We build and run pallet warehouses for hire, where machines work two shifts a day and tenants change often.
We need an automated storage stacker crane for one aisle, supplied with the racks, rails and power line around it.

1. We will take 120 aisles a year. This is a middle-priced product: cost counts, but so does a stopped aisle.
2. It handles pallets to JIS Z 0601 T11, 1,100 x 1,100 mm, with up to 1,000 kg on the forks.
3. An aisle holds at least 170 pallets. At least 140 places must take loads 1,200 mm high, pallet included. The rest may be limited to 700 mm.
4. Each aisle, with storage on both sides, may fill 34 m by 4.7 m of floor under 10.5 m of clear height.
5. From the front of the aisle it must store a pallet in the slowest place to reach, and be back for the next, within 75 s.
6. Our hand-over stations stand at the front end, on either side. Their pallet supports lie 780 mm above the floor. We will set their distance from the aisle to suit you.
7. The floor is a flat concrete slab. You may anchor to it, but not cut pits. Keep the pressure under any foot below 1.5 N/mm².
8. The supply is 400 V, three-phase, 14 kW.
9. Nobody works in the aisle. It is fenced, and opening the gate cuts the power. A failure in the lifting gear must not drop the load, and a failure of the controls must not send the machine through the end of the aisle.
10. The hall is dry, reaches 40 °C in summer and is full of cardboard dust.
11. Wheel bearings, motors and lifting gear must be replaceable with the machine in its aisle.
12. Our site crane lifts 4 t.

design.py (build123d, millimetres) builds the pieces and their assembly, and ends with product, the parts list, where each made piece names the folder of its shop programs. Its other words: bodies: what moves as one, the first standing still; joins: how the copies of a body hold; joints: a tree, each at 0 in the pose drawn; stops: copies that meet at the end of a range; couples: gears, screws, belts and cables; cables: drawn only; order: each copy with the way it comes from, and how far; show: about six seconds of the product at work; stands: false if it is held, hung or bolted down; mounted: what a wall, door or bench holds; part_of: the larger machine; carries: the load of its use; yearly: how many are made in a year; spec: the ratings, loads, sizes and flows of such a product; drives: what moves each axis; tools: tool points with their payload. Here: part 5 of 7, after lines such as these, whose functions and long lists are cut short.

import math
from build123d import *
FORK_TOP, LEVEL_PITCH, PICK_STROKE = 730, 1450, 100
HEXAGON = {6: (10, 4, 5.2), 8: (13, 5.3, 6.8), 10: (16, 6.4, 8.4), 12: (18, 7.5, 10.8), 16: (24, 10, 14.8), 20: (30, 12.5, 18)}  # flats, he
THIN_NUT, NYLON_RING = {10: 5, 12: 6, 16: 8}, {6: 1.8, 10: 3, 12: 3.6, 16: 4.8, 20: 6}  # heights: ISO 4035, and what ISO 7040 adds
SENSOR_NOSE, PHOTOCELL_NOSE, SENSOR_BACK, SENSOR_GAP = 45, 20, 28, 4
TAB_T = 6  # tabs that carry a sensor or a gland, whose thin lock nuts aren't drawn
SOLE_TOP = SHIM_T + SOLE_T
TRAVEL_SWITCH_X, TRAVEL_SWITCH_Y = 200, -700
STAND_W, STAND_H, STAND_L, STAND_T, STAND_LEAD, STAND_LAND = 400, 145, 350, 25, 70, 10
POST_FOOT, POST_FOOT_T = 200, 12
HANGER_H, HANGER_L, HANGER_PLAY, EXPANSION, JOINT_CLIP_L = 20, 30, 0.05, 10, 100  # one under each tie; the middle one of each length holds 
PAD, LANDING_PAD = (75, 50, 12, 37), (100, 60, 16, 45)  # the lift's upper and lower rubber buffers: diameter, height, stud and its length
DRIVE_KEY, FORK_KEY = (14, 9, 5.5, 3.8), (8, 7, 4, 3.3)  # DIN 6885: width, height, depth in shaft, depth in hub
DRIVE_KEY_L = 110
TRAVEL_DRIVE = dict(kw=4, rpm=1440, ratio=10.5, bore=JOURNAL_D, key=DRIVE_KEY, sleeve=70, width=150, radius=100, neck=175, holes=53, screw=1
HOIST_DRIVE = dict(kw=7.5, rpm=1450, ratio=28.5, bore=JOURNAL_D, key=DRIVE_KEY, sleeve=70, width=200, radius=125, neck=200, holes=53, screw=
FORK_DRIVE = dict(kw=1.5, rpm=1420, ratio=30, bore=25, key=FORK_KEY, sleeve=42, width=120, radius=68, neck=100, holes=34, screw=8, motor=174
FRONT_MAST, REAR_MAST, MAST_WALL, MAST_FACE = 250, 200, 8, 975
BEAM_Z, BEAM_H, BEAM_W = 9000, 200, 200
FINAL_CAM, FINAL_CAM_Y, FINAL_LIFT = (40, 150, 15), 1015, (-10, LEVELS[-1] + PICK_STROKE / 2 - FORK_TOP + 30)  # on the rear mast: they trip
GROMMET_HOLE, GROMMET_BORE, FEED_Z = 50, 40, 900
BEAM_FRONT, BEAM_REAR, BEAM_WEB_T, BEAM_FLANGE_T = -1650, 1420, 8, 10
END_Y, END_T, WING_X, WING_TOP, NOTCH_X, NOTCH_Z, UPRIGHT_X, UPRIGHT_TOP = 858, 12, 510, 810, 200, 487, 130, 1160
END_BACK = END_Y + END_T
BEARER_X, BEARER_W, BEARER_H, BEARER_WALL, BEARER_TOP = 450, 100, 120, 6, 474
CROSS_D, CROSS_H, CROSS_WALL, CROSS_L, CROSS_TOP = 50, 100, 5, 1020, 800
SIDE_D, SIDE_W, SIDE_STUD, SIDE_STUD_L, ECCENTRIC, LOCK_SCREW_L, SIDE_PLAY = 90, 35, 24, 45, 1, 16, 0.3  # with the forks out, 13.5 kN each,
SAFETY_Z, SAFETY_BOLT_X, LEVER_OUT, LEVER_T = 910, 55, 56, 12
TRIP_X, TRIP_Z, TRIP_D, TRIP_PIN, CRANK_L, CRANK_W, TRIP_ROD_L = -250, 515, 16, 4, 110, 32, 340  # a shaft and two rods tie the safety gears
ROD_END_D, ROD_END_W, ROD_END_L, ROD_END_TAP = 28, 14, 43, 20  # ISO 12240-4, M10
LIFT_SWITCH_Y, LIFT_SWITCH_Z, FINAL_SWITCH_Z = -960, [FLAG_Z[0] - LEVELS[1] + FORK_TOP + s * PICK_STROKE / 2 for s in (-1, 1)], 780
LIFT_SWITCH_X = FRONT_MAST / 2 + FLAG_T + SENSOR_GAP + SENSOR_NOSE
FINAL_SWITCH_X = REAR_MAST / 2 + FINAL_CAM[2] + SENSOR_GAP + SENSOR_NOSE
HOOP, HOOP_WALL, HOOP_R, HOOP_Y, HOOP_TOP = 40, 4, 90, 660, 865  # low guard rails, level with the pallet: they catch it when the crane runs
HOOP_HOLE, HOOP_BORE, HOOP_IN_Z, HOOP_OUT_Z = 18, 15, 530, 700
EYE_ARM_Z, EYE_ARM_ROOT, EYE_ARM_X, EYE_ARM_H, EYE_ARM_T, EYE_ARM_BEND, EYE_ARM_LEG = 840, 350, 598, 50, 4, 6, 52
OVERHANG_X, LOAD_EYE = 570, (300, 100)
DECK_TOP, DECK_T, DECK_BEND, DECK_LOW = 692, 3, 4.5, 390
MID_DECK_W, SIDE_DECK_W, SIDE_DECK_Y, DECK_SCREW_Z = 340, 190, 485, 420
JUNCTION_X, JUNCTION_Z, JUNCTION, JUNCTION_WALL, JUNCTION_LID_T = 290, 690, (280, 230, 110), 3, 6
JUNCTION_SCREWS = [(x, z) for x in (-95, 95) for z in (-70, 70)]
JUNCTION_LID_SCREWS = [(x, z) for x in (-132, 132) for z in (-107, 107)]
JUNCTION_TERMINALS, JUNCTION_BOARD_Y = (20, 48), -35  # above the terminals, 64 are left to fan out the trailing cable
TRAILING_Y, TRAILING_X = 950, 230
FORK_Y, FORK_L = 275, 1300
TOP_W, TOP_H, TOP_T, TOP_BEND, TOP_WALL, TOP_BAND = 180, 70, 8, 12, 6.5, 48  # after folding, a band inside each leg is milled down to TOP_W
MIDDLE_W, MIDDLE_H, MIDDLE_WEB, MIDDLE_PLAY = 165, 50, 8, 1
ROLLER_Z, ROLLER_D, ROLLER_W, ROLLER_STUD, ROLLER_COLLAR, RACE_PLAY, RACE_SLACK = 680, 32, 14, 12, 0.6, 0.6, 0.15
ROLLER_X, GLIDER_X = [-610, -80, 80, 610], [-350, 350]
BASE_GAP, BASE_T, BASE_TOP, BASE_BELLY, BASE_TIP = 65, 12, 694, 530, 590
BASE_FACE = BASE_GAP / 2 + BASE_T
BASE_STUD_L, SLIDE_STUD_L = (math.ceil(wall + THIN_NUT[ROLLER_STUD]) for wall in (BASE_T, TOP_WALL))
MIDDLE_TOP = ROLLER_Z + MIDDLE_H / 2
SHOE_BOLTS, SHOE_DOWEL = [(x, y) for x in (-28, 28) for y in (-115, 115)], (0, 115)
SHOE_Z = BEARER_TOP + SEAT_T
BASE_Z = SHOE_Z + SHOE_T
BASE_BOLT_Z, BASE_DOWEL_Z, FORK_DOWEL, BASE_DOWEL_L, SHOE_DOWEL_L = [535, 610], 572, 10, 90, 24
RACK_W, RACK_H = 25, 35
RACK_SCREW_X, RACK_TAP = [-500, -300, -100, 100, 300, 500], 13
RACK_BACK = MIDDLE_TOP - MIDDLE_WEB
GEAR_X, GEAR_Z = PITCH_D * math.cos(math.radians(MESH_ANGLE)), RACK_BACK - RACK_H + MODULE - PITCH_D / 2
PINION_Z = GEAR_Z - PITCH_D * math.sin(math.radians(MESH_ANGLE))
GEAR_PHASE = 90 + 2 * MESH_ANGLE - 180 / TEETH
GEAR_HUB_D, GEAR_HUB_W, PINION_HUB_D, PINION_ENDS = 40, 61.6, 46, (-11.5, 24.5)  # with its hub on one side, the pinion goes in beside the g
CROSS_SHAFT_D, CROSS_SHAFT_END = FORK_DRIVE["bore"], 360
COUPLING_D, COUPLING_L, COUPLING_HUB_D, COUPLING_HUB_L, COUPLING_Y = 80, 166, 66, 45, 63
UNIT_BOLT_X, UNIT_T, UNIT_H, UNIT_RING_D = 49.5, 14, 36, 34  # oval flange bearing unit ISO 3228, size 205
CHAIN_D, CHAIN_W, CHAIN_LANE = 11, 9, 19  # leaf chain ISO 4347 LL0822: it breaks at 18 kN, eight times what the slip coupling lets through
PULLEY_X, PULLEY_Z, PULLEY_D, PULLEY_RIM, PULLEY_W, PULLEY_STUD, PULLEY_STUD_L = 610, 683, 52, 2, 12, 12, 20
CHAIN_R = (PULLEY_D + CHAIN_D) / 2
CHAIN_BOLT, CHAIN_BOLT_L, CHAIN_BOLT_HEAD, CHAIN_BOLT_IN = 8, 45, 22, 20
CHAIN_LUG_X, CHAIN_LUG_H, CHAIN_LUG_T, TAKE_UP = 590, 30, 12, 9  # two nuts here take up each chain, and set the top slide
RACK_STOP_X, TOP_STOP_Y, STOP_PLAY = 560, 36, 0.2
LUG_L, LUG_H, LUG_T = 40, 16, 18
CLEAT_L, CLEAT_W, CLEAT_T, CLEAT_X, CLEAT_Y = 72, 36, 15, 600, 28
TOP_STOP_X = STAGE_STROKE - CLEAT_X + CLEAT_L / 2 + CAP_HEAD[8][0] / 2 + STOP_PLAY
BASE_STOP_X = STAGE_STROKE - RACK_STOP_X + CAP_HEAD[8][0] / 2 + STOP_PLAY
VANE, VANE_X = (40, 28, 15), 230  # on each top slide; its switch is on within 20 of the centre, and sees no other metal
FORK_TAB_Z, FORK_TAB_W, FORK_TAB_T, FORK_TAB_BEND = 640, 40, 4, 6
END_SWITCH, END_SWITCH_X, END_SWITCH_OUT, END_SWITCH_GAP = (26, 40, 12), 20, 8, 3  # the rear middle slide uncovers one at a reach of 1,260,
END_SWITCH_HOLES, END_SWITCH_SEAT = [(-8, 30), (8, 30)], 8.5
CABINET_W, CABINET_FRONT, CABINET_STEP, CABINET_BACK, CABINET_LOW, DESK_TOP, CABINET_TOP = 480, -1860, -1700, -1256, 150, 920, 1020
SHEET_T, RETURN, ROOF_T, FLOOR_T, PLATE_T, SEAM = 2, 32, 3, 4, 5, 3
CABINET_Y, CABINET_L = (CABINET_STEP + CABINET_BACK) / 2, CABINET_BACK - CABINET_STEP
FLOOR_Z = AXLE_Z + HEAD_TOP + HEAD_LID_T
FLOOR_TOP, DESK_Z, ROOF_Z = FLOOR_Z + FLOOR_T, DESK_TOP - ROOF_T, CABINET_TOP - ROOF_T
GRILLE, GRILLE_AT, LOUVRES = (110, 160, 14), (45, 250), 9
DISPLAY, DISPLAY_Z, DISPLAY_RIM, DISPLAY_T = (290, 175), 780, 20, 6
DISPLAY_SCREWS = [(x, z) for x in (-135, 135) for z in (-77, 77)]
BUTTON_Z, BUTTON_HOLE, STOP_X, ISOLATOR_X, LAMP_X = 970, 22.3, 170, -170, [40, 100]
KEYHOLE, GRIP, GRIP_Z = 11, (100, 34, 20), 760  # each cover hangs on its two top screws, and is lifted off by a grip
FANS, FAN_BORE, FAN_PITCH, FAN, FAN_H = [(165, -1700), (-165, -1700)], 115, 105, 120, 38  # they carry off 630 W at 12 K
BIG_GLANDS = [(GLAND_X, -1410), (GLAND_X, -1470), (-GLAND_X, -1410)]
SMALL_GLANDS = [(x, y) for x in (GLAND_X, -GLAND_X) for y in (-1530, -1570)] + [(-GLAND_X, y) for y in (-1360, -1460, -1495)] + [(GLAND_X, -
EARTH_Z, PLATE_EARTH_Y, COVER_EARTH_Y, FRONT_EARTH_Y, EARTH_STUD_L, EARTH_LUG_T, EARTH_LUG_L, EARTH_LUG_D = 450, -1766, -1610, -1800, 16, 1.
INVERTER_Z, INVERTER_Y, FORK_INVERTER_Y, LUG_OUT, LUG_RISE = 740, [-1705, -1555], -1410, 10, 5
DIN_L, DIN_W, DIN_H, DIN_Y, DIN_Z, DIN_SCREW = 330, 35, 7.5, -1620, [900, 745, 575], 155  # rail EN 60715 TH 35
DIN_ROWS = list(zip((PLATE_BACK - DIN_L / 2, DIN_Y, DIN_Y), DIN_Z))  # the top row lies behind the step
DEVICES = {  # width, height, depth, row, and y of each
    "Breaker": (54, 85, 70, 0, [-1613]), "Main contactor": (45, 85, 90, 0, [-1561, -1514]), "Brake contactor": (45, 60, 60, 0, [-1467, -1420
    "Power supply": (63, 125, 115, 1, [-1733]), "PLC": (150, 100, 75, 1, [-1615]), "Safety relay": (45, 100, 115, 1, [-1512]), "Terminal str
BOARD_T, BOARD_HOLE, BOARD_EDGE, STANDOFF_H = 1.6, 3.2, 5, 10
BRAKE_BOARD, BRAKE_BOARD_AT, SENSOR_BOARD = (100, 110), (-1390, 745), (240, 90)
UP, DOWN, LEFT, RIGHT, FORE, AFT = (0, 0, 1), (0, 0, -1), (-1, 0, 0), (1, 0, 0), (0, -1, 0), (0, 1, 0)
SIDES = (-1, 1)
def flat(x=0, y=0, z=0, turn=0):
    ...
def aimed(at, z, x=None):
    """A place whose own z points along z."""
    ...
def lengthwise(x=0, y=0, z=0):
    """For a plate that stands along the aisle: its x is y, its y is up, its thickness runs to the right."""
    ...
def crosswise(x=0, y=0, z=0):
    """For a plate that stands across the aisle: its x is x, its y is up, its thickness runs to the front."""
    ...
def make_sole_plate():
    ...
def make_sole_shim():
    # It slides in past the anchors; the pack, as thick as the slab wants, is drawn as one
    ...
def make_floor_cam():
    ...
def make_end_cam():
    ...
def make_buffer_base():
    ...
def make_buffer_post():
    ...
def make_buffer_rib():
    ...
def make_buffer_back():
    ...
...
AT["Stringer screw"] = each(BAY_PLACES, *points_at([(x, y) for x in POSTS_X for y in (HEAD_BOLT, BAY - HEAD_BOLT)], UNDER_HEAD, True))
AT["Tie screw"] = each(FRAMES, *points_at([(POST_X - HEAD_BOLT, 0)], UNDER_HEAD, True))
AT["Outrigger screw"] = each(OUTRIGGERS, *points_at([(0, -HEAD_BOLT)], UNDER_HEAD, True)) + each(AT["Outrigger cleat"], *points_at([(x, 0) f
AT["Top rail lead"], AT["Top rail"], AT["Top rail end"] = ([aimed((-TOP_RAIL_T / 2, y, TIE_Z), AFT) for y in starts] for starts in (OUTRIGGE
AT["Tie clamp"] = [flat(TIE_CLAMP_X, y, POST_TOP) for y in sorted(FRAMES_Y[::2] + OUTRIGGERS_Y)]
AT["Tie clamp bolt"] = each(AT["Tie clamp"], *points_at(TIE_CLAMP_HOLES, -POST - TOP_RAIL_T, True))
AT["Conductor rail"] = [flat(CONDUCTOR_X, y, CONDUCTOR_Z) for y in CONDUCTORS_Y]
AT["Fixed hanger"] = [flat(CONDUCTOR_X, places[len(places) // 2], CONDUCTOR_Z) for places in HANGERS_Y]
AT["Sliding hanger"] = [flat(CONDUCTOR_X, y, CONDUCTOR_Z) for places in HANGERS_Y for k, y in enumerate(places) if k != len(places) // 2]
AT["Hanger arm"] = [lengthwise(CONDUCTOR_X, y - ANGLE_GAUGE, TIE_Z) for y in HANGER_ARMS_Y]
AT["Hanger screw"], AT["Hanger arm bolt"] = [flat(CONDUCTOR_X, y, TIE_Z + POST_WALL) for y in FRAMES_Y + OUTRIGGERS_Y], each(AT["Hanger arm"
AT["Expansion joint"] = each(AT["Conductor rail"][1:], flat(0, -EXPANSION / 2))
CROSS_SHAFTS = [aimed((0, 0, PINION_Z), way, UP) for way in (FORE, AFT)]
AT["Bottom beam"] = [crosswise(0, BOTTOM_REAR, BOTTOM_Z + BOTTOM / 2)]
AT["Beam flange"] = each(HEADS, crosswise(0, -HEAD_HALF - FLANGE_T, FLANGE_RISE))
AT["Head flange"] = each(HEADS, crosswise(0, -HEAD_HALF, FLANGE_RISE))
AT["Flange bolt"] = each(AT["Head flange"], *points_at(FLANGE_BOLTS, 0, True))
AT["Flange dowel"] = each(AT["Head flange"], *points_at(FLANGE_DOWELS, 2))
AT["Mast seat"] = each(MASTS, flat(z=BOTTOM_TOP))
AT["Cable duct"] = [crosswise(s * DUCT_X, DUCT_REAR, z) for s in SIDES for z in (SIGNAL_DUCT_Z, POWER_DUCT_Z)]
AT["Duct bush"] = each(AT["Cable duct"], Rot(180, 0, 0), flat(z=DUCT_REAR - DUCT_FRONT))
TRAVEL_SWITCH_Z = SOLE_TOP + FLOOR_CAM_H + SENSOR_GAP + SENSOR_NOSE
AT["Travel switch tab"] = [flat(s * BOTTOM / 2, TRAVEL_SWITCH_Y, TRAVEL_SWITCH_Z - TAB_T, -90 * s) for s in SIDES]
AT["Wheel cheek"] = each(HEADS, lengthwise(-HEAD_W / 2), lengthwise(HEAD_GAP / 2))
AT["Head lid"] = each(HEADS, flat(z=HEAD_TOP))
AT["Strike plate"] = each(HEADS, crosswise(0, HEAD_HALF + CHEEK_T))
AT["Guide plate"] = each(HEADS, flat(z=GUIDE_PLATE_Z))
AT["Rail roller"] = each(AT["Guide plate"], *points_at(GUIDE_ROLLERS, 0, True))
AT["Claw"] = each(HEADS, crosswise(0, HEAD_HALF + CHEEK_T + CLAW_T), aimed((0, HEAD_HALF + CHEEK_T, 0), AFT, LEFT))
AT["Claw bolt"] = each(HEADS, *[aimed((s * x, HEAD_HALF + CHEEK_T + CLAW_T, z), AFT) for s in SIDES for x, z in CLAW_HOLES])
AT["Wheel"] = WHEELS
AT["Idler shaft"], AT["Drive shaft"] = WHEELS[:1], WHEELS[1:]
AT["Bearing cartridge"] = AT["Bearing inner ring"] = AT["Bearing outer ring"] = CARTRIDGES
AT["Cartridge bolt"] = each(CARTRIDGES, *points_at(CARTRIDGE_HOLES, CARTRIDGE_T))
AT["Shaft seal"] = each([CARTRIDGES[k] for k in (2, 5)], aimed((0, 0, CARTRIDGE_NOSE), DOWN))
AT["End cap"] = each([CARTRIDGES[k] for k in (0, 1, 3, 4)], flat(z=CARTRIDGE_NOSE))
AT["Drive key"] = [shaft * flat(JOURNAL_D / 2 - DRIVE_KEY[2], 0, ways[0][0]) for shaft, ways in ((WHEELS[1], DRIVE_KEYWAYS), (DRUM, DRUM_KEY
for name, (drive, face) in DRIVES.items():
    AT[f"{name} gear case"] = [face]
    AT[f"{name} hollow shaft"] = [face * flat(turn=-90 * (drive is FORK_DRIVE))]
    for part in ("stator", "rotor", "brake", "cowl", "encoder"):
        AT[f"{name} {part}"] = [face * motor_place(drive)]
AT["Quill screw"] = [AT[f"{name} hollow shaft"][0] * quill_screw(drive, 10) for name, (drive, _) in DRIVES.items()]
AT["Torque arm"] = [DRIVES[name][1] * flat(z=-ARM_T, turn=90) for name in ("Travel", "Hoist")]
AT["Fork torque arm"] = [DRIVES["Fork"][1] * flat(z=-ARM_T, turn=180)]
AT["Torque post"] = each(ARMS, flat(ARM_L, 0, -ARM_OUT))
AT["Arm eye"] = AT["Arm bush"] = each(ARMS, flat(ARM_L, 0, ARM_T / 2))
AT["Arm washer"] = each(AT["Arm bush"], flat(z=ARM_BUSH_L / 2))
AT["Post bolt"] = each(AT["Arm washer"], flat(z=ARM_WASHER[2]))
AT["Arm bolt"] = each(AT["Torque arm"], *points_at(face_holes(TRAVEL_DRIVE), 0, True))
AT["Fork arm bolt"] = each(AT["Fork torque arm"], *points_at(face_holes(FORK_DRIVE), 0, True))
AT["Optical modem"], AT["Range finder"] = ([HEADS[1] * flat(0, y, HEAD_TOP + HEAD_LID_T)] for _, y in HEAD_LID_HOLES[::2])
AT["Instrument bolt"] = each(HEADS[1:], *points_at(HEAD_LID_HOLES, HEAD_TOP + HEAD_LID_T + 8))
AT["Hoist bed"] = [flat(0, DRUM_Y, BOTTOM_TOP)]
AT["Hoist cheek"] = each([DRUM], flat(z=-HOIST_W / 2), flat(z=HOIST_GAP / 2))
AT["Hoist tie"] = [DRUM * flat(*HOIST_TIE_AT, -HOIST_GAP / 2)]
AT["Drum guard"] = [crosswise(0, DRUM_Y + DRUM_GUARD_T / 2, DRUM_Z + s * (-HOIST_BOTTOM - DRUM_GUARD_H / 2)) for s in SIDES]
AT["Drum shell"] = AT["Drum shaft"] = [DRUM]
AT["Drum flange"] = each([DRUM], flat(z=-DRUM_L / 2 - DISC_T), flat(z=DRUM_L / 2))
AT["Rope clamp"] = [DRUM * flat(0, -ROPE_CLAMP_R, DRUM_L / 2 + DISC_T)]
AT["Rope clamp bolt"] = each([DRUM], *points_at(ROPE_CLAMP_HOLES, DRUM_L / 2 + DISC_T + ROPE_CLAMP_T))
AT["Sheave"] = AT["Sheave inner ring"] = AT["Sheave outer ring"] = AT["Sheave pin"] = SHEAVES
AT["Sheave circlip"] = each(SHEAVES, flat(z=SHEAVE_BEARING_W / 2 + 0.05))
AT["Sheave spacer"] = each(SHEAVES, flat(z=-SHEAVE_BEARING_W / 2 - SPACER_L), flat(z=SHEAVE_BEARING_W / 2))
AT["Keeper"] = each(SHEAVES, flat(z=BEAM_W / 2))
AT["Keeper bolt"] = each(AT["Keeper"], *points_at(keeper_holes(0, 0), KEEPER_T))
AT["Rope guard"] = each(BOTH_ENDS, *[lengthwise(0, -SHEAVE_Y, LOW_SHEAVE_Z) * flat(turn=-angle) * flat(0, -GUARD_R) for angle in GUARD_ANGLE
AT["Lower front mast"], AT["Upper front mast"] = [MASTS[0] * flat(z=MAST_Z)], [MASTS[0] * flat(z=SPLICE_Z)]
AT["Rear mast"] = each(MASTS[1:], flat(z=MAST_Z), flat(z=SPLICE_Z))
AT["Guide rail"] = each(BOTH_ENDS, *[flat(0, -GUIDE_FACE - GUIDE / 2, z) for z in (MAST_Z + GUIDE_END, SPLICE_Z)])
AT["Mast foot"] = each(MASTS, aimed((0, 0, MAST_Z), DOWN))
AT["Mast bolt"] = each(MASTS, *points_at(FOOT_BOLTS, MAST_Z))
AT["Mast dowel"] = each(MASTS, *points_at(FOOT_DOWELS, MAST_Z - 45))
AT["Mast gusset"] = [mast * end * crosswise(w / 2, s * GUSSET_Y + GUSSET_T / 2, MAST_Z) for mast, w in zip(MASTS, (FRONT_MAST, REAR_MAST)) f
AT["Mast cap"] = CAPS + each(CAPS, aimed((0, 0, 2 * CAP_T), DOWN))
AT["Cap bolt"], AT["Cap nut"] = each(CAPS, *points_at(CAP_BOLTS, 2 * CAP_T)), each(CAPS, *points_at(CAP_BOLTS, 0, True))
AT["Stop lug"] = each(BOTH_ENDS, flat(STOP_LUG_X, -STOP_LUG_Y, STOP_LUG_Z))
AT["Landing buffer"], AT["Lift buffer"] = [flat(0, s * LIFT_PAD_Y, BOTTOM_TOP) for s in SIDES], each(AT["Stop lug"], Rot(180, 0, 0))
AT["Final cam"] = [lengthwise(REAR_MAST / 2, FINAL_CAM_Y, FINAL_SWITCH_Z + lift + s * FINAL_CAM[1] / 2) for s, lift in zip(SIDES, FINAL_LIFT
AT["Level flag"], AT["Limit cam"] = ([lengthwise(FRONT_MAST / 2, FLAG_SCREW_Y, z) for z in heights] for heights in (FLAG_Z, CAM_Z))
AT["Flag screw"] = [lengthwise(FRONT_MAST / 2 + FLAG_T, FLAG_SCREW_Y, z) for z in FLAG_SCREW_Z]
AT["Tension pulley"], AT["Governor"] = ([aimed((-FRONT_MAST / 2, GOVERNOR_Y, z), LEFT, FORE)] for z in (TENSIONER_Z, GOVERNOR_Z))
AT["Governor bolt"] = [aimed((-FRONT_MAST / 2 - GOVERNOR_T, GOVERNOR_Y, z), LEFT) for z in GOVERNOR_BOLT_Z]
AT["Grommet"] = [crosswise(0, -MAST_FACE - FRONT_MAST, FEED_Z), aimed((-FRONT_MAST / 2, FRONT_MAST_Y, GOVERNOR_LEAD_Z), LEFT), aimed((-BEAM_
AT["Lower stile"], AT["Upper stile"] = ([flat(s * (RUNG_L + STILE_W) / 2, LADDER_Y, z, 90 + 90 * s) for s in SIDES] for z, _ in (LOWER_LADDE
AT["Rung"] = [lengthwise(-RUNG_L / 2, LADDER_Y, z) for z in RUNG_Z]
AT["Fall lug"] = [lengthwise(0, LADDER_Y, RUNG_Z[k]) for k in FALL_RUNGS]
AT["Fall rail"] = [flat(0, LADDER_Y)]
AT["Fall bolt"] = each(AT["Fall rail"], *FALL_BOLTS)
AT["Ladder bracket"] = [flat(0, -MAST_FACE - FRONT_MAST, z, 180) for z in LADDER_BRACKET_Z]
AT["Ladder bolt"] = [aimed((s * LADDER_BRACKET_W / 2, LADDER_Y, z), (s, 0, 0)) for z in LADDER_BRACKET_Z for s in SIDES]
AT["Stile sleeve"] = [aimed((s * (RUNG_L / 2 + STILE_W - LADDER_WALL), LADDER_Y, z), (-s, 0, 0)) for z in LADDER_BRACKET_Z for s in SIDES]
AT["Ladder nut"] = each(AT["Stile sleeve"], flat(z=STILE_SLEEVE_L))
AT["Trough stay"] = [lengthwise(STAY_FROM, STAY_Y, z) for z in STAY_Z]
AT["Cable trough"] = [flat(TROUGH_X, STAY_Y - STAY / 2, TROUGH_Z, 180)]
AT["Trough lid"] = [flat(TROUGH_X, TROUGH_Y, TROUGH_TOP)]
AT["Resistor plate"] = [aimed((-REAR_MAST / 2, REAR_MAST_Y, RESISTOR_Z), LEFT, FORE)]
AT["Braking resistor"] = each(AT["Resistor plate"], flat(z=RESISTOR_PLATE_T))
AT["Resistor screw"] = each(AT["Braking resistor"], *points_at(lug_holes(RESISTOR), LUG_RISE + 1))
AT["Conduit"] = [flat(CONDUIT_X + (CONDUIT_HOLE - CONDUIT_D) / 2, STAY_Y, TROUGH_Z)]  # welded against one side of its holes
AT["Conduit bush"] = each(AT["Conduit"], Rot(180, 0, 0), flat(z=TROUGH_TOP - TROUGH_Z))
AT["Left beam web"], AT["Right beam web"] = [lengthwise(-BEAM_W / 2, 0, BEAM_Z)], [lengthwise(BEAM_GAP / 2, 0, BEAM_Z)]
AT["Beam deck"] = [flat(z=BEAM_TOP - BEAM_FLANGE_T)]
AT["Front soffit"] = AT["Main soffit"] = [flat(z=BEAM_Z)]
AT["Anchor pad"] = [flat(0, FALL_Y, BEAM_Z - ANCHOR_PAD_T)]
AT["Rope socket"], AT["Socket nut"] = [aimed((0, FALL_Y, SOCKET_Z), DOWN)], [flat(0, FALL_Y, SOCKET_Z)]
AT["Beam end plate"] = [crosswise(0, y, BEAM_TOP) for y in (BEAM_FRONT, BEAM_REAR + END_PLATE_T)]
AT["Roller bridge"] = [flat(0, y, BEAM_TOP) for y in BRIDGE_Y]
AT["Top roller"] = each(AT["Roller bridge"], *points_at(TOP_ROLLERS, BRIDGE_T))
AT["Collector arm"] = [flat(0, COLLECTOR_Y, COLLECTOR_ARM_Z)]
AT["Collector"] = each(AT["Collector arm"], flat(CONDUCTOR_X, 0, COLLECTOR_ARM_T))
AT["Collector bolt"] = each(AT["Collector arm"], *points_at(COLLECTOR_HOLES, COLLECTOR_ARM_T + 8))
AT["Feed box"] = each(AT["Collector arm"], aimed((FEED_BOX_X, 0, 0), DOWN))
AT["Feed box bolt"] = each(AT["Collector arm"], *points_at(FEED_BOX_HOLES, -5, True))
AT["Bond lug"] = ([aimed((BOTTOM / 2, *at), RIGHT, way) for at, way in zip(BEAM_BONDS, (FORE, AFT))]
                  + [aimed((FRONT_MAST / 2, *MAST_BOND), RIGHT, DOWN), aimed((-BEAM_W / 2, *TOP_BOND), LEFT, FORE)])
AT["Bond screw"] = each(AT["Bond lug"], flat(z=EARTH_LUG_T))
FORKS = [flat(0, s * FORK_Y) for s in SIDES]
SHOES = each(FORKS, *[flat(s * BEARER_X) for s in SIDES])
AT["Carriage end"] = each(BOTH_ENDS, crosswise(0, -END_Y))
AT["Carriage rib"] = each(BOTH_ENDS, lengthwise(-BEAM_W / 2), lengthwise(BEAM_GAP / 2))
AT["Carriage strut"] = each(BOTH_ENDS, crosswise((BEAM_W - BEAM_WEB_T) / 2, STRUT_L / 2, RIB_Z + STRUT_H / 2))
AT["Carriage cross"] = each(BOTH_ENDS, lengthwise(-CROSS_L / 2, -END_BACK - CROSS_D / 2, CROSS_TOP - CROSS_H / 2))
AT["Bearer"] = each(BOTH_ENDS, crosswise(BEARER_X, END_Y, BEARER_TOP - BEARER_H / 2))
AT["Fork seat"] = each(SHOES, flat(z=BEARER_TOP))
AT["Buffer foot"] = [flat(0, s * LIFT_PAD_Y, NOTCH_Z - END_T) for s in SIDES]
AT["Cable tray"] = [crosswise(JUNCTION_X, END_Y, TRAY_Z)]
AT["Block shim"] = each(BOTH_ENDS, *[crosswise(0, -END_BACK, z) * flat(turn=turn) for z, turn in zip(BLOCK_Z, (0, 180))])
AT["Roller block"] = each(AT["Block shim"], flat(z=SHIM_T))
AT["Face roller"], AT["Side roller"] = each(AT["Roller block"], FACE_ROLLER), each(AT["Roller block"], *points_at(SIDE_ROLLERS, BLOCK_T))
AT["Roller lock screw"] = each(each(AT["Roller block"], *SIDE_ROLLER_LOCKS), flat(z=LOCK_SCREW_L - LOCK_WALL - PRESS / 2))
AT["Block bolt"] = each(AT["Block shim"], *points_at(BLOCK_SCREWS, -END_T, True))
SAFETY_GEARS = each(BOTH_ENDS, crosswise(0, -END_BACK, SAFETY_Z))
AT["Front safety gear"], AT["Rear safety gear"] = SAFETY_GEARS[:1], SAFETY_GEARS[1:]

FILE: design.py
AT["Safety bolt"] = each(SAFETY_GEARS, *points_at([(s * SAFETY_BOLT_X, 0) for s in SIDES], -END_T, True))
AT["Trip shaft"] = [crosswise(TRIP_X, 0, TRIP_Z)]
AT["Trip sleeve"] = [aimed((TRIP_X, s * END_BACK, TRIP_Z), (0, s, 0)) for s in SIDES]
AT["Trip crank"] = [crosswise(TRIP_X, y, TRIP_Z) for y in (LEVER_T - TRIP_END, TRIP_END)]
AT["Crank pin"] = each(AT["Trip crank"], CRANK_PIN)
AT["Rod end"] = [aimed((LEVER_X, s * TRIP_END, z), (0, s, 0), (s * down, 0, 0)) for s in SIDES for z, down in zip((TRIP_Z, SAFETY_Z), SIDES)]
AT["Rod nut"], AT["Rod end bolt"] = each(AT["Rod end"], ROD_END_MOUTH), each(AT["Rod end"], flat(z=ROD_END_W))
AT["Trip rod"] = [flat(LEVER_X, s * (TRIP_END + ROD_END_W / 2), (TRIP_Z + SAFETY_Z + TRIP_ROD_L) / 2) for s in SIDES]
AT["Lift switch plate"], AT["Final switch plate"] = [lengthwise(LIFT_SWITCH_X - TAB_T)], [lengthwise(FINAL_SWITCH_X - TAB_T)]
TRAILING_Z = CROSS_TOP - 30
AT["Trailing tab"] = [flat(TRAILING_X, TRAILING_Y, TRAILING_Z - TAB_T)]
AT["Sensor hoop"] = [flat(-BEARER_X, s * HOOP_Y, BEARER_TOP) for s in SIDES]
AT["Photocell arm"] = [Location((0, HOOP_Y + HOOP / 2, EYE_ARM_Z), (0, turn, 0)) for turn in (0, 180)]
AT["Photocell"] = each(AT["Photocell arm"], *EYES) + [aimed((*LOAD_EYE, DECK_TOP - DECK_T), DOWN)]
AT["Reflector arm"] = [crosswise(0, -HOOP_Y - HOOP / 2, EYE_ARM_Z) * flat(turn=turn) for turn in (0, 180)]
AT["Cell reflector"] = each(AT["Reflector arm"], aimed((OVERHANG_X, 0, 0), DOWN))
AT["Hoop grommet"] = each(AT["Sensor hoop"][1:], *HOOP_HOLES)
AT["Middle deck"], AT["Side deck"] = [aimed((0, 0, DECK_TOP), AFT)], [aimed((0, s * SIDE_DECK_Y, DECK_TOP), AFT) for s in SIDES]
AT["Deck screw"] = [aimed((s * DECK_W / 2, y, DECK_SCREW_Z), (s, 0, 0)) for y in DECK_SCREW_Y for s in SIDES]
JUNCTION_AT = crosswise(JUNCTION_X, END_Y, JUNCTION_Z)
AT["Junction box"], AT["Junction lid"], AT["Sensor board"] = [JUNCTION_AT], [JUNCTION_AT * flat(z=JUNCTION_H)], [JUNCTION_AT * flat(0, JUNCTION_BOARD_Y, BOARD_SEAT)]
AT["Junction screw"] = each([JUNCTION_AT], *points_at(JUNCTION_SCREWS, JUNCTION_WALL))
AT["Lid screw"] = each(AT["Junction lid"], *points_at(JUNCTION_LID_SCREWS, JUNCTION_LID_T))

# ---- forks; each half of a fork is the other turned end for end
HALVES = each(FORKS, *BOTH_ENDS)
CHEEKS = each(HALVES, crosswise(0, -BASE_GAP / 2))
AT["Fork cheek"] = CHEEKS
AT["Fork lug"] = each(CHEEKS, aimed((BASE_STOP_X, BASE_TOP - LUG_H / 2, -LUG_T / 2), RIGHT, UP))
AT["Chain lug"] = each(HALVES, lengthwise(CHAIN_LUG_X, -CHAIN_LANE, PULLEY_Z - CHAIN_R))
AT["Chain nut"] = each(AT["Chain lug"], aimed((0, 0, 0), DOWN), flat(z=CHAIN_LUG_T))
AT["Base roller"] = each(CHEEKS, *[flat(x, ROLLER_Z, BASE_T) for x in ROLLER_X])
TOP_WALLS = each(HALVES, aimed((0, TOP_WALL - TOP_W / 2, ROLLER_Z), AFT))
AT["Slide roller"] = each(TOP_WALLS, *[flat(x) for x in ROLLER_X])
AT["Base roller nut"], AT["Slide roller nut"] = (each(AT[name], aimed((0, 0, -wall), DOWN)) for name, wall in (("Base roller", BASE_T), ("Slide roller", TOP_WALL)))
AT["Glider"] = each(CHEEKS, *[flat(x, ROLLER_Z, BASE_T) for x in GLIDER_X]) + each(TOP_WALLS, *[flat(x) for x in GLIDER_X])
AT["Fork shoe"], AT["Shoe block"] = each(SHOES, flat(z=SHOE_Z)), each(SHOES, flat(z=BASE_Z))
AT["Shoe bolt"] = each(SHOES, *points_at(SHOE_BOLTS, BASE_Z))
AT["Shoe dowel"], AT["Base dowel"] = each(SHOES, flat(*SHOE_DOWEL, BASE_Z - SHOE_DOWEL_L)), each(SHOES, aimed((0, -BASE_DOWEL_L / 2, BASE_DOWEL_Z), AFT))
AT["Base bolt"], AT["Base nut"] = (each(SHOES, *[aimed((0, s * BASE_FACE, z), (0, s, 0)) for z in BASE_BOLT_Z]) for s in SIDES)
AT["Middle slide"], AT["Rack"], AT["Top slide"] = (each(FORKS, flat(z=z)) for z in (ROLLER_Z, RACK_BACK, FORK_TOP))
AT["Rack screw"] = each(FORKS, *[flat(x, 0, MIDDLE_TOP) for x in RACK_SCREW_X])
AT["Chain pulley"], AT["Rack stop"] = (each(HALVES, crosswise(-x, -RACK_W / 2, PULLEY_Z)) for x in (PULLEY_X, RACK_STOP_X))
AT["Slide stop"] = each(HALVES, flat(-TOP_STOP_X, -TOP_STOP_Y, MIDDLE_TOP))
AT["Chain cleat"] = each(HALVES, flat(CLEAT_X, -CLEAT_Y, FORK_TOP - TOP_T - CLEAT_T))
AT["Chain bolt"] = each(AT["Chain lug"], aimed((0, 0, -HEXAGON[CHAIN_BOLT][2] - TAKE_UP), DOWN)) + each(AT["Chain cleat"], CLEAT_BOLT * flat(z=CHAIN_BOLT_L - CHAIN_BOLT_IN))
AT["Cleat screw"] = each(FORKS, *points_at(CLEAT_SCREWS, FORK_TOP))
AT["Fork gear"] = each(FORKS, crosswise(GEAR_X, 0, GEAR_Z) * flat(turn=GEAR_PHASE), crosswise(-GEAR_X, 0, GEAR_Z) * flat(turn=180 - GEAR_PHASE))
AT["Gear bush"] = each(AT["Fork gear"], flat(z=GEAR_HUB_W / 2), aimed((0, 0, -GEAR_HUB_W / 2), DOWN))
AT["Gear pin"] = each(CHEEKS, flat(GEAR_X, GEAR_Z, -BASE_GAP))
AT["Gear pin nut"] = each(AT["Gear pin"], aimed((0, 0, -BASE_T), DOWN))
AT["Cross shaft"], AT["Stub shaft"], AT["Fork pinion"] = CROSS_SHAFTS[:1], CROSS_SHAFTS[1:], each(CROSS_SHAFTS, flat(z=FORK_Y))
KEY_SEAT = CROSS_SHAFT_D / 2 - FORK_KEY[2]
AT["Short key"] = [shaft * flat(KEY_SEAT, 0, z) for shaft, keyways in zip(CROSS_SHAFTS, (CROSS_KEYWAYS, STUB_KEYWAYS)) for z, _ in keyways[:2]]
AT["Long key"] = [CROSS_SHAFTS[0] * flat(KEY_SEAT, 0, CROSS_KEYWAYS[2][0])]
AT["Shaft coupling"] = [CROSS_SHAFTS[0] * flat(z=-COUPLING_Y)]
AT["Hub screw"] = (each(AT["Fork pinion"], PINION_SCREW * flat(z=10 - (PINION_HUB_D - CROSS_SHAFT_D) / 2))
                   + each(AT["Shaft coupling"], *[place * flat(z=10 - (COUPLING_HUB_D - CROSS_SHAFT_D) / 2) for place in COUPLING_SCREWS]))
AT["Flange unit"] = AT["Flange unit ring"] = each(CHEEKS, flat(0, PINION_Z, BASE_T))
AT["Unit bolt"] = each(AT["Flange unit"], *[flat(s * UNIT_BOLT_X, 0, UNIT_T) for s in SIDES])
AT["Unit screw"] = each(AT["Flange unit"], UNIT_SCREW)
AT["Fork vane"] = [aimed((VANE_X, s * (FORK_Y + TOP_W / 2), VANE_Z), (0, s, 0)) for s in SIDES]
AT["Fork switch tab"] = [aimed((VANE_X, s * (FORK_Y + BASE_FACE), FORK_TAB_Z), (s, 0, 0), (0, s, 0)) for s in SIDES]
AT["Centre switch"] = each(AT["Fork switch tab"], CENTRE_SWITCH)
AT["End switch shelf"] = [flat(0, FORK_Y + BASE_FACE, ROLLER_Z - MIDDLE_H / 2 - END_SWITCH_GAP - END_SWITCH[2] - TAB_T)]
AT["End switch"] = each(AT["End switch shelf"], *[flat(s * END_SWITCH_X, END_SWITCH_OUT, TAB_T) for s in SIDES])
AT["End switch screw"] = each(AT["End switch"], *points_at(END_SWITCH_HOLES, END_SWITCH_SEAT))
AT["Proximity switch"] = [flat(TRAVEL_SWITCH_X, TRAVEL_SWITCH_Y, TRAVEL_SWITCH_Z)] + [lengthwise(LIFT_SWITCH_X, LIFT_SWITCH_Y, z) for z in LIFT_SWITCH_Z]
AT["Final switch"] = [flat(-TRAVEL_SWITCH_X, TRAVEL_SWITCH_Y, TRAVEL_SWITCH_Z), lengthwise(FINAL_SWITCH_X, FINAL_CAM_Y, FINAL_SWITCH_Z)]

# ---- cabinet
FRONT_FACE, RISER_FACE = crosswise(0, CABINET_FRONT), crosswise(0, CABINET_STEP)

AT["Cabinet front"], AT["Cabinet desk"] = [flat(0, CABINET_FRONT)], [flat(z=DESK_Z)]
AT["Cabinet riser"], AT["Cabinet back"] = [flat()], [flat(0, CABINET_BACK, 0, 180)]
AT["Cabinet floor"], AT["Cabinet roof"] = [flat(z=FLOOR_Z)], [flat(0, CABINET_Y, ROOF_Z)]
AT["Cabinet lug"] = [aimed((s * PANEL_W / 2, y, z), (-s, 0, 0)) for y, z in (FRONT_SCREW, *COVER_SCREWS[:2]) for s in SIDES]
AT["Cabinet cover"] = [lengthwise(-CABINET_W / 2), lengthwise(PANEL_W / 2)]
AT["Cover grip"] = [aimed((s * CABINET_W / 2, CABINET_Y, GRIP_Z), (s, 0, 0)) for s in SIDES]
AT["Mounting plate"] = [lengthwise(-PLATE_T / 2)]
AT["Cabinet bolt"] = points_at(CABINET_BOLTS, FLOOR_TOP)
AT["Cover screw"] = [aimed((s * CABINET_W / 2, y, z), (s, 0, 0)) for y, z in COVER_SCREWS for s in SIDES]
AT["Front screw"] = [aimed((s * CABINET_W / 2, *FRONT_SCREW), (s, 0, 0)) for s in SIDES] + points_at(DESK_SCREWS, DESK_TOP)
AT["Clinch nut"] = ([aimed((x, CABINET_FRONT + SHEET_T, DISPLAY_Z + z), AFT) for x, z in DISPLAY_SCREWS] + points_at(DESK_SCREWS, DESK_Z - SHEET_T, True)
                    + [aimed((s * (PANEL_W / 2 - SHEET_T), y, z), (-s, 0, 0)) for y, z in COVER_SCREWS[2:] for s in SIDES])
AT["Display"], AT["Air grille"] = [FRONT_FACE * flat(0, DISPLAY_Z)], [FRONT_FACE * flat(*GRILLE_AT)]
AT["Display screw"] = each(AT["Display"], *points_at(DISPLAY_SCREWS, DISPLAY_T))
AT["Stop button"] = AT["Stop contacts"] = [RISER_FACE * flat(STOP_X, BUTTON_Z)]
AT["Isolator handle"] = AT["Isolator"] = [RISER_FACE * flat(ISOLATOR_X, BUTTON_Z)]
AT["Signal lamp"] = AT["Lamp holder"] = [RISER_FACE * flat(x, BUTTON_Z) for x in LAMP_X]
AT["Panel grommet"] = [aimed((0, CABINET_BACK, FEED_Z), AFT)]
AT["Fan"], AT["Fan screw"] = points_at(FANS, FLOOR_TOP), points_at(FAN_SCREWS, FLOOR_TOP + FAN_H)
AT["Power gland"] = (points_at(BIG_GLANDS, FLOOR_Z, True)
                     + [flat(TRAILING_X, TRAILING_Y, TRAILING_Z), AT["Trough lid"][0] * flat(z=TAB_T), flat(*FEED_DROP, BEAM_Z + BEAM_FLANGE_T), JUNCTION_AT * TRAILING_ENTRY])
AT["Signal gland"] = points_at(SMALL_GLANDS, FLOOR_Z, True) + [flat(*LOAD_DROP, BEAM_Z + BEAM_FLANGE_T)] + points_at([LOAD_LEAD_AT], BEAM_Z, True)
AT["Travel inverter"], AT["Hoist inverter"], AT["Fork inverter"] = ([lengthwise(PLATE_T / 2, *at)] for at, _ in PLATE_UNITS)
AT["Inverter screw"] = [lengthwise(PLATE_T / 2 + LUG_RISE + 1, y, z) for y, z in UNIT_SCREWS]
EARTH_POINTS = [(PLATE_T / 2, PLATE_EARTH_Y, LEFT, PLATE_T), (-CABINET_W / 2, COVER_EARTH_Y, RIGHT, SHEET_T), (CABINET_W / 2, COVER_EARTH_Y, LEFT, SHEET_T),
                (-CABINET_W / 2, FRONT_EARTH_Y, RIGHT, SHEET_T)]  # the welded shell, each cover, and the front box
AT["Earth stud"] = [aimed((x, y, EARTH_Z), way, UP) for x, y, way, _ in EARTH_POINTS]
AT["Earth lug"] = [stud * flat(z=point[3]) for stud, point in zip(AT["Earth stud"], EARTH_POINTS)]
AT["Earth nut"] = each(AT["Earth lug"], flat(z=EARTH_LUG_T))


def on_left(y, z, out=0):
    return aimed((-PLATE_T / 2 - out, y, z), LEFT, FORE)


AT["DIN rail"], AT["DIN screw"] = [on_left(y, z) for y, z in DIN_ROWS], [on_left(y, z, 1) for y, z in DIN_SCREWS]
for name, (_, _, _, row, along) in DEVICES.items():
    AT[name] = [on_left(y, DIN_Z[row]) for y in along]
AT["Standoff"], AT["Brake board"] = [on_left(y, z) for y, z in BRAKE_BOARD_POSTS], [on_left(*BRAKE_BOARD_AT, STANDOFF_H)]
AT["Board screw"] = each(AT["Brake board"], *points_at(BRAKE_BOARD_HOLES, BOARD_T)) + each(AT["Sensor board"], *points_at(SENSOR_BOARD_HOLES, BOARD_T))

# Standard screws and nuts: standard, diameter, and a screw's length or a nut's fine pitch
FASTENERS = {
    "Clip bolt": ("ISO4017", 10, 30), "Stringer screw": ("ISO4762", 10, 16), "Tie screw": ("ISO4762", 10, 16), "Outrigger screw": ("ISO4762", 10, 16),
    "Cam bolt": ("ISO4017", 8, 20), "Angle bolt": ("ISO4017", 10, 16), "Brace bolt": ("ISO4017", 10, 20), "Hanger arm bolt": ("ISO4017", 8, 20),
    "Buffer bolt": ("ISO4017", 10, 35), "Front screw": ("ISO7380", 5, 10), "Flange bolt": ("ISO4017", 16, 40), "Claw bolt": ("ISO4017", 16, 40), "Cartridge bolt": ("ISO4017", 12, 35),
    "Post bolt": ("ISO4017", 12, 25), "Arm bolt": ("ISO4017", 12, 30), "Fork arm bolt": ("ISO4017", 8, 25), "Instrument bolt": ("ISO4017", 10, 20),
    "Rope clamp bolt": ("ISO4017", 10, 30), "Keeper bolt": ("ISO4017", 8, 16), "Mast bolt": ("ISO4017", 20, 45), "Cap bolt": ("ISO4017", 20, 80), "Cap nut": ("ISO7040", 20, 0),
    "Flag screw": ("ISO4762", 6, 12), "Governor bolt": ("ISO4017", 8, 20), "Ladder bolt": ("ISO4017", 10, 55), "Ladder nut": ("ISO7040", 10, 0), "Collector bolt": ("ISO4017", 8, 20),
    "Feed box bolt": ("ISO4017", 8, 16), "Block bolt": ("ISO4017", 12, 35), "Safety bolt": ("ISO4017", 16, 35), "Deck screw": ("ISO7380", 6, 10), "Junction screw": ("ISO4762", 5, 12),
    "Lid screw": ("ISO4762", 4, 16), "Shoe bolt": ("ISO4017", 12, 25), "Base bolt": ("ISO4017", 12, 110), "Base nut": ("ISO7040", 12, 0), "Rack screw": ("ISO7380", 8, 16),
    "Rack stop": ("ISO4762", 8, 20), "Slide stop": ("ISO4762", 8, 10), "Cleat screw": ("ISO10642", 6, 20), "Hub screw": ("ISO4026", 6, 10), "Quill screw": ("ISO4026", 6, 10), "Unit screw": ("ISO4026", 6, 6),
    "Unit bolt": ("ISO4017", 10, 25), "Cabinet bolt": ("ISO4017", 10, 16), "Cover screw": ("ISO7380", 5, 10), "Display screw": ("ISO7380", 5, 12), "Fan screw": ("ISO4762", 4, 45),
    "Inverter screw": ("ISO4762", 5, 12), "Resistor screw": ("ISO4762", 5, 12), "Reflector screw": ("ISO4762", 6, 12), "DIN screw": ("ISO7380", 5, 6), "Board screw": ("ISO4762", 3, 6),
    "Tie clamp bolt": ("ISO4017", 12, 100), "Hanger screw": ("ISO4762", 8, 16), "Bond screw": ("ISO4017", 6, 10), "Roller lock screw": ("ISO4026", 8, LOCK_SCREW_L), "Rod end bolt": ("ISO4017", 10, 25),
    "End switch screw": ("ISO4762", 3, 16), "Fall bolt": ("ISO4017", 10, 25), "Rod nut": ("ISO4035", 10, 0), "Chain nut": ("ISO4032", CHAIN_BOLT, 0), "Earth nut": ("ISO7040", 6, 0), "Socket nut": ("ISO4035", 16, 0),
    "Gear pin nut": ("ISO4035", 16, 0), "Base roller nut": ("ISO4035", ROLLER_STUD, 1.5), "Slide roller nut": ("ISO4035", ROLLER_STUD, 1.5)}


def make_fastener(name):
    standard, d, length = FASTENERS[name]
    return {"ISO4017": lambda: make_bolt(d, length), "ISO4762": lambda: make_cap_screw(d, length), "ISO7380": lambda: make_button_screw(d, length),
            "ISO10642": lambda: make_countersunk_screw(length), "ISO4026": lambda: make_set_screw(d, length), "ISO4035": lambda: make_nut(d, THIN_NUT[d]),
            "ISO4032": lambda: make_nut(d, HEXAGON[d][2]), "ISO7040": lambda: make_nut(d, HEXAGON[d][2], NYLON_RING[d])}[standard]()


def copies(name, piece=None):
    piece = piece or make_fastener(name)
    return [place * piece for place in AT[name]]


if __name__ == "__main__":
    assembly = Compound(children=[
        *copies("Sole shim", make_sole_shim()),  # Sole shim
        *copies("Sole plate", make_sole_plate()),  # Sole plate
        *copies("Floor rail", make_floor_rail()),  # Floor rail
        *copies("Rail clip", make_rail_clip()),  # Rail clip
        *copies("Clip bolt"),  # Clip bolt
        *copies("Floor anchor", make_anchor(16, SOLE_TOP)),  # Floor anchor
        *copies("Floor cam", make_floor_cam()),  # Floor cam
        *copies("End cam", make_end_cam()),  # End cam
        *copies("Cam bolt"),  # Cam bolt
        *copies("Buffer base", make_buffer_base()),  # Buffer base
        *copies("Buffer post", make_buffer_post()),  # Buffer post
        *copies("Buffer rib", make_buffer_rib()),  # Buffer rib
        *copies("Buffer back", make_buffer_back()),  # Buffer back
        *copies("Stand anchor", make_anchor(20, STAND_T)),  # Stand anchor
        *copies("Hydraulic buffer", make_hydraulic_buffer()),  # Hydraulic buffer
        *copies("Buffer bolt"),  # Buffer bolt
        *copies("Reflector post", make_reflector_post()),  # Reflector post
        *copies("Reflector", make_reflector()),  # Reflector
        *copies("Reflector screw"),  # Reflector screw
        *copies("Post foot", make_post_foot()),  # Post foot
        *copies("Post anchor", make_anchor(12, POST_FOOT_T)),  # Post anchor
        *copies("Post", make_post()),  # Post
        *copies("Post head", make_post_head()),  # Post head
        *copies("Diagonal", make_diagonal()),  # Diagonal
        *copies("Top diagonal", make_top_diagonal()),  # Top diagonal
        *copies("Frame tie", make_frame_tie()),  # Frame tie
        *copies("Load arm", make_load_arm()),  # Load arm

        *copies("Back arm", make_back_arm()),  # Back arm
        *copies("End arm", make_end_arm()),  # End arm
        *copies("Back end arm", make_back_end_arm()),  # Back end arm
        *copies("Load rail", make_load_rail()),  # Load rail
        *copies("Bolt pad", make_bolt_pad()),  # Bolt pad
        *copies("Stringer", make_stringer()),  # Stringer
        *copies("Cross tie", make_cross_tie()),  # Cross tie
        *copies("Back tie", make_back_tie()),  # Back tie
        *copies("Back brace", make_back_brace()),  # Back brace
        *copies("Top back brace", make_top_back_brace()),  # Top back brace
        *copies("Aisle plan brace", make_aisle_plan_brace()),  # Aisle plan brace
        *copies("Rack plan brace", make_rack_plan_brace()),  # Rack plan brace
        *copies("Angle bolt"),  # Angle bolt
        *copies("Outrigger strut", make_outrigger_strut()),  # Outrigger strut
        *copies("Outrigger brace", make_outrigger_brace()),  # Outrigger brace
        *copies("Outrigger cleat", make_outrigger_cleat()),  # Outrigger cleat
        *copies("Outrigger tie", make_outrigger_tie()),  # Outrigger tie
        *copies("Brace pad", make_brace_pad()),  # Brace pad
        *copies("Brace foot", make_brace_foot()),  # Brace foot
        *copies("Brace bolt"),  # Brace bolt
        *copies("Stringer screw"),  # Stringer screw
        *copies("Tie screw"),  # Tie screw
        *copies("Outrigger screw"),  # Outrigger screw
        *copies("Top rail lead", make_top_rail_lead()),  # Top rail lead
        *copies("Top rail", make_top_rail()),  # Top rail
        *copies("Top rail end", make_top_rail_end()),  # Top rail end
        *copies("Tie clamp", make_tie_clamp()),  # Tie clamp
        *copies("Tie clamp bolt"),  # Tie clamp bolt
        *copies("Conductor rail", make_conductor_rail()),  # Conductor rail
        *copies("Hanger arm", make_hanger_arm()),  # Hanger arm
        *copies("Hanger arm bolt"),  # Hanger arm bolt
        *copies("Fixed hanger", make_hanger(0)),  # Fixed hanger
        *copies("Sliding hanger", make_hanger(HANGER_PLAY)),  # Sliding hanger
        *copies("Hanger screw"),  # Hanger screw
        *copies("Expansion joint", make_expansion_joint()),  # Expansion joint
        *copies("Bottom beam", make_bottom_beam()),  # Bottom beam
        *copies("Beam flange", make_beam_flange()),  # Beam flange
        *copies("Head flange", make_head_flange()),  # Head flange
        *copies("Flange bolt"),  # Flange bolt
        *copies("Flange dowel", make_dowel(12, 36)),  # Flange dowel
        *copies("Mast seat", make_mast_seat()),  # Mast seat
        *copies("Cable duct", make_cable_duct()),  # Cable duct
        *copies("Duct bush", make_duct_bush()),  # Duct bush
        *copies("Travel switch tab", make_travel_switch_tab()),  # Travel switch tab
        *copies("Wheel cheek", make_wheel_cheek()),  # Wheel cheek
        *copies("Head lid", make_head_lid()),  # Head lid
        *copies("Strike plate", make_strike_plate()),  # Strike plate
        *copies("Guide plate", make_guide_plate()),  # Guide plate
        *copies("Rail roller", make_track_roller()),  # Rail roller
        *copies("Claw", make_claw()),  # Claw
        *copies("Claw bolt"),  # Claw bolt
        *copies("Wheel", make_wheel()),  # Wheel
        *copies("Idler shaft", make_idler_shaft()),  # Idler shaft
        *copies("Drive shaft", make_drive_shaft()),  # Drive shaft
        *copies("Bearing cartridge", make_bearing_cartridge()),  # Bearing cartridge
        *copies("Bearing inner ring", make_bearing_inner_ring()),  # Bearing inner ring
        *copies("Bearing outer ring", make_bearing_outer_ring()),  # Bearing outer ring
        *copies("Cartridge bolt"),  # Cartridge bolt
        *copies("Shaft seal", make_shaft_seal()),  # Shaft seal
        *copies("End cap", make_end_cap()),  # End cap
        *copies("Drive key", make_key(DRIVE_KEY, DRIVE_KEY_L)),  # Drive key
        *copies("Travel gear case", make_gear_case(TRAVEL_DRIVE)),  # Travel gear case
        *copies("Travel hollow shaft", make_hollow_shaft(TRAVEL_DRIVE)),  # Travel hollow shaft
        *copies("Travel stator", make_stator(TRAVEL_DRIVE)),  # Travel stator
        *copies("Travel rotor", make_rotor(TRAVEL_DRIVE)),  # Travel rotor
        *copies("Travel brake", make_brake(TRAVEL_DRIVE)),  # Travel brake
        *copies("Travel cowl", make_cowl(TRAVEL_DRIVE)),  # Travel cowl
        *copies("Travel encoder", make_encoder(TRAVEL_DRIVE)),  # Travel encoder
        *copies("Hoist gear case", make_gear_case(HOIST_DRIVE)),  # Hoist gear case
        *copies("Hoist hollow shaft", make_hollow_shaft(HOIST_DRIVE)),  # Hoist hollow shaft
        *copies("Hoist stator", make_stator(HOIST_DRIVE)),  # Hoist stator
        *copies("Hoist rotor", make_rotor(HOIST_DRIVE)),  # Hoist rotor
        *copies("Hoist brake", make_brake(HOIST_DRIVE)),  # Hoist brake
        *copies("Hoist cowl", make_cowl(HOIST_DRIVE)),  # Hoist cowl
        *copies("Hoist encoder", make_encoder(HOIST_DRIVE)),  # Hoist encoder
        *copies("Fork gear case", make_gear_case(FORK_DRIVE)),  # Fork gear case
        *copies("Fork hollow shaft", make_hollow_shaft(FORK_DRIVE)),  # Fork hollow shaft
        *copies("Fork stator", make_stator(FORK_DRIVE)),  # Fork stator
        *copies("Fork rotor", make_rotor(FORK_DRIVE)),  # Fork rotor
        *copies("Fork brake", make_brake(FORK_DRIVE)),  # Fork brake
        *copies("Fork cowl", make_cowl(FORK_DRIVE)),  # Fork cowl
        *copies("Fork encoder", make_encoder(FORK_DRIVE)),  # Fork encoder
        *copies("Quill screw"),  # Quill screw
        *copies("Torque arm", make_torque_arm()),  # Torque arm
        *copies("Fork torque arm", make_fork_torque_arm()),  # Fork torque arm
        *copies("Torque post", make_torque_post()),  # Torque post
        *copies("Arm eye", make_arm_eye()),  # Arm eye
        *copies("Arm bush", make_arm_bush()),  # Arm bush
        *copies("Arm washer", make_arm_washer()),  # Arm washer
        *copies("Post bolt"),  # Post bolt
        *copies("Arm bolt"),  # Arm bolt
        *copies("Fork arm bolt"),  # Fork arm bolt
        *copies("Optical modem", make_optical_modem()),  # Optical modem
        *copies("Range finder", make_range_finder()),  # Range finder
        *copies("Instrument bolt"),  # Instrument bolt
        *copies("Hoist bed", make_hoist_bed()),  # Hoist bed
        *copies("Hoist cheek", make_hoist_cheek()),  # Hoist cheek
        *copies("Hoist tie", make_hoist_tie()),  # Hoist tie
        *copies("Drum guard", make_drum_guard()),  # Drum guard
        *copies("Drum shell", make_drum_shell()),  # Drum shell
        *copies("Drum shaft", make_drum_shaft()),  # Drum shaft
        *copies("Drum flange", make_drum_flange()),  # Drum flange
        *copies("Rope clamp", make_rope_clamp()),  # Rope clamp
        *copies("Rope clamp bolt"),  # Rope clamp bolt
        *copies("Sheave", make_sheave()),  # Sheave
        *copies("Sheave inner ring", make_sheave_inner_ring()),  # Sheave inner ring
        *copies("Sheave outer ring", make_sheave_outer_ring()),  # Sheave outer ring
        *copies("Sheave pin", make_sheave_pin()),  # Sheave pin
        *copies("Sheave circlip", make_sheave_circlip()),  # Sheave circlip
        *copies("Sheave spacer", make_sheave_spacer()),  # Sheave spacer
        *copies("Keeper", make_keeper()),  # Keeper
        *copies("Keeper bolt"),  # Keeper bolt
        *copies("Rope guard", make_rope_guard()),  # Rope guard
        *copies("Lower front mast", make_lower_front_mast()),  # Lower front mast
        *copies("Upper front mast", make_upper_front_mast()),  # Upper front mast
        *copies("Rear mast", make_rear_mast()),  # Rear mast
        *copies("Guide rail", make_guide_rail()),  # Guide rail
        *copies("Mast foot", make_mast_foot()),  # Mast foot
        *copies("Mast bolt"),  # Mast bolt
        *copies("Mast dowel", make_dowel(16, 45)),  # Mast dowel
        *copies("Mast gusset", make_mast_gusset()),  # Mast gusset
        *copies("Mast cap", make_mast_cap()),  # Mast cap
        *copies("Cap bolt"),  # Cap bolt
        *copies("Cap nut"),  # Cap nut
        *copies("Stop lug", make_stop_lug()),  # Stop lug
        *copies("Lift buffer", make_rubber_buffer(*PAD)),  # Lift buffer
        *copies("Landing buffer", make_rubber_buffer(*LANDING_PAD)),  # Landing buffer
        *copies("Final cam", make_final_cam()),  # Final cam
        *copies("Level flag", make_level_flag()),  # Level flag
        *copies("Limit cam", make_limit_cam()),  # Limit cam
        *copies("Flag screw"),  # Flag screw
        *copies("Tension pulley", make_tension_pulley()),  # Tension pulley
        *copies("Governor", make_governor()),  # Governor
        *copies("Governor bolt"),  # Governor bolt
        *copies("Grommet", make_grommet(MAST_WALL)),  # Grommet
        *copies("Lower stile", make_lower_stile()),  # Lower stile
        *copies("Upper stile", make_upper_stile()),  # Upper stile
        *copies("Rung", make_rung()),  # Rung
        *copies("Fall lug", make_fall_lug()),  # Fall lug
        *copies("Fall rail", make_fall_rail()),  # Fall rail
        *copies("Fall bolt"),  # Fall bolt
        *copies("Ladder bracket", make_ladder_bracket()),  # Ladder bracket
        *copies("Ladder bolt"),  # Ladder bolt
        *copies("Stile sleeve", make_stile_sleeve()),  # Stile sleeve
        *copies("Ladder nut"),  # Ladder nut
        *copies("Trough stay", make_trough_stay()),  # Trough stay
        *copies("Cable trough", make_cable_trough()),  # Cable trough
        *copies("Trough lid", make_trough_lid()),  # Trough lid
        *copies("Resistor plate", make_resistor_plate()),  # Resistor plate
        *copies("Braking resistor", make_braking_resistor()),  # Braking resistor
        *copies("Resistor screw"),  # Resistor screw
        *copies("Conduit", make_conduit()),  # Conduit
        *copies("Conduit bush", make_conduit_bush()),  # Conduit bush
        *copies("Left beam web", make_left_beam_web()),  # Left beam web
        *copies("Right beam web", make_right_beam_web()),  # Right beam web
        *copies("Beam deck", make_beam_deck()),  # Beam deck
        *copies("Front soffit", make_front_soffit()),  # Front soffit
        *copies("Main soffit", make_main_soffit()),  # Main soffit
        *copies("Anchor pad", make_anchor_pad()),  # Anchor pad
        *copies("Rope socket", make_rope_socket()),  # Rope socket
        *copies("Socket nut"),  # Socket nut
        *copies("Beam end plate", make_beam_end_plate()),  # Beam end plate
        *copies("Roller bridge", make_roller_bridge()),  # Roller bridge
        *copies("Top roller", make_top_roller()),  # Top roller
        *copies("Collector arm", make_collector_arm()),  # Collector arm
        *copies("Collector", make_collector()),  # Collector
        *copies("Collector bolt"),  # Collector bolt
        *copies("Feed box", make_feed_box()),  # Feed box
        *copies("Feed box bolt"),  # Feed box bolt
        *copies("Bond lug", make_earth_lug()),  # Bond lug
        *copies("Bond screw"),  # Bond screw
        *copies("Carriage end", make_carriage_end()),  # Carriage end
        *copies("Carriage rib", make_carriage_rib()),  # Carriage rib
        *copies("Carriage strut", make_carriage_strut()),  # Carriage strut
        *copies("Carriage cross", make_carriage_cross()),  # Carriage cross
        *copies("Bearer", make_bearer()),  # Bearer
        *copies("Fork seat", make_fork_seat()),  # Fork seat
        *copies("Buffer foot", make_buffer_foot()),  # Buffer foot
        *copies("Cable tray", make_cable_tray()),  # Cable tray
        *copies("Block shim", make_block_shim()),  # Block shim
        *copies("Roller block", make_roller_block()),  # Roller block
        *copies("Face roller", make_track_roller()),  # Face roller
        *copies("Side roller", make_side_roller()),  # Side roller
        *copies("Roller lock screw"),  # Roller lock screw
        *copies("Block bolt"),  # Block bolt
        *copies("Front safety gear", make_safety_gear(1)),  # Front safety gear
        *copies("Rear safety gear", make_safety_gear(-1)),  # Rear safety gear
        *copies("Safety bolt"),  # Safety bolt
        *copies("Trip shaft", make_trip_shaft()),  # Trip shaft
        *copies("Trip sleeve", make_trip_sleeve()),  # Trip sleeve
        *copies("Trip crank", make_trip_crank()),  # Trip crank
        *copies("Crank pin", make_spring_pin()),  # Crank pin
        *copies("Trip rod", make_trip_rod()),  # Trip rod
        *copies("Rod end", make_rod_end()),  # Rod end
        *copies("Rod nut"),  # Rod nut
        *copies("Rod end bolt"),  # Rod end bolt
        *copies("Lift switch plate", make_lift_switch_plate()),  # Lift switch plate
        *copies("Final switch plate", make_final_switch_plate()),  # Final switch plate
        *copies("Trailing tab", make_trailing_tab()),  # Trailing tab
        *copies("Sensor hoop", make_sensor_hoop()),  # Sensor hoop
        *copies("Photocell arm", make_photocell_arm()),  # Photocell arm
        *copies("Photocell", make_sensor(PHOTOCELL_NOSE)),  # Photocell
        *copies("Reflector arm", make_reflector_arm()),  # Reflector arm
        *copies("Cell reflector", make_cell_reflector()),  # Cell reflector
        *copies("Hoop grommet", make_grommet(HOOP_WALL, HOOP_HOLE, HOOP_BORE)),  # Hoop grommet
        *copies("Middle deck", make_middle_deck()),  # Middle deck
        *copies("Side deck", make_side_deck()),  # Side deck
        *copies("Deck screw"),  # Deck screw
        *copies("Junction box", make_junction_box()),  # Junction box
        *copies("Junction lid", make_junction_lid()),  # Junction lid
        *copies("Sensor board", make_sensor_board()),  # Sensor board
        *copies("Junction screw"),  # Junction screw
        *copies("Lid screw"),  # Lid screw
        *copies("Fork cheek", make_fork_cheek()),  # Fork cheek
        *copies("Fork lug", make_fork_lug()),  # Fork lug
        *copies("Chain lug", make_chain_lug()),  # Chain lug
        *copies("Chain bolt", make_chain_bolt()),  # Chain bolt
        *copies("Chain nut"),  # Chain nut
        *copies("Base roller", make_fork_roller(BASE_STUD_L)),  # Base roller
        *copies("Base roller nut"),  # Base roller nut
        *copies("Slide roller", make_fork_roller(SLIDE_STUD_L)),  # Slide roller
        *copies("Slide roller nut"),  # Slide roller nut
        *copies("Glider", make_glider()),  # Glider
        *copies("Fork shoe", make_fork_shoe()),  # Fork shoe
        *copies("Shoe block", make_shoe_block()),  # Shoe block
        *copies("Shoe bolt"),  # Shoe bolt
        *copies("Shoe dowel", make_dowel(FORK_DOWEL, SHOE_DOWEL_L)),  # Shoe dowel
        *copies("Base dowel", make_dowel(FORK_DOWEL, BASE_DOWEL_L)),  # Base dowel
        *copies("Base bolt"),  # Base bolt
        *copies("Base nut"),  # Base nut
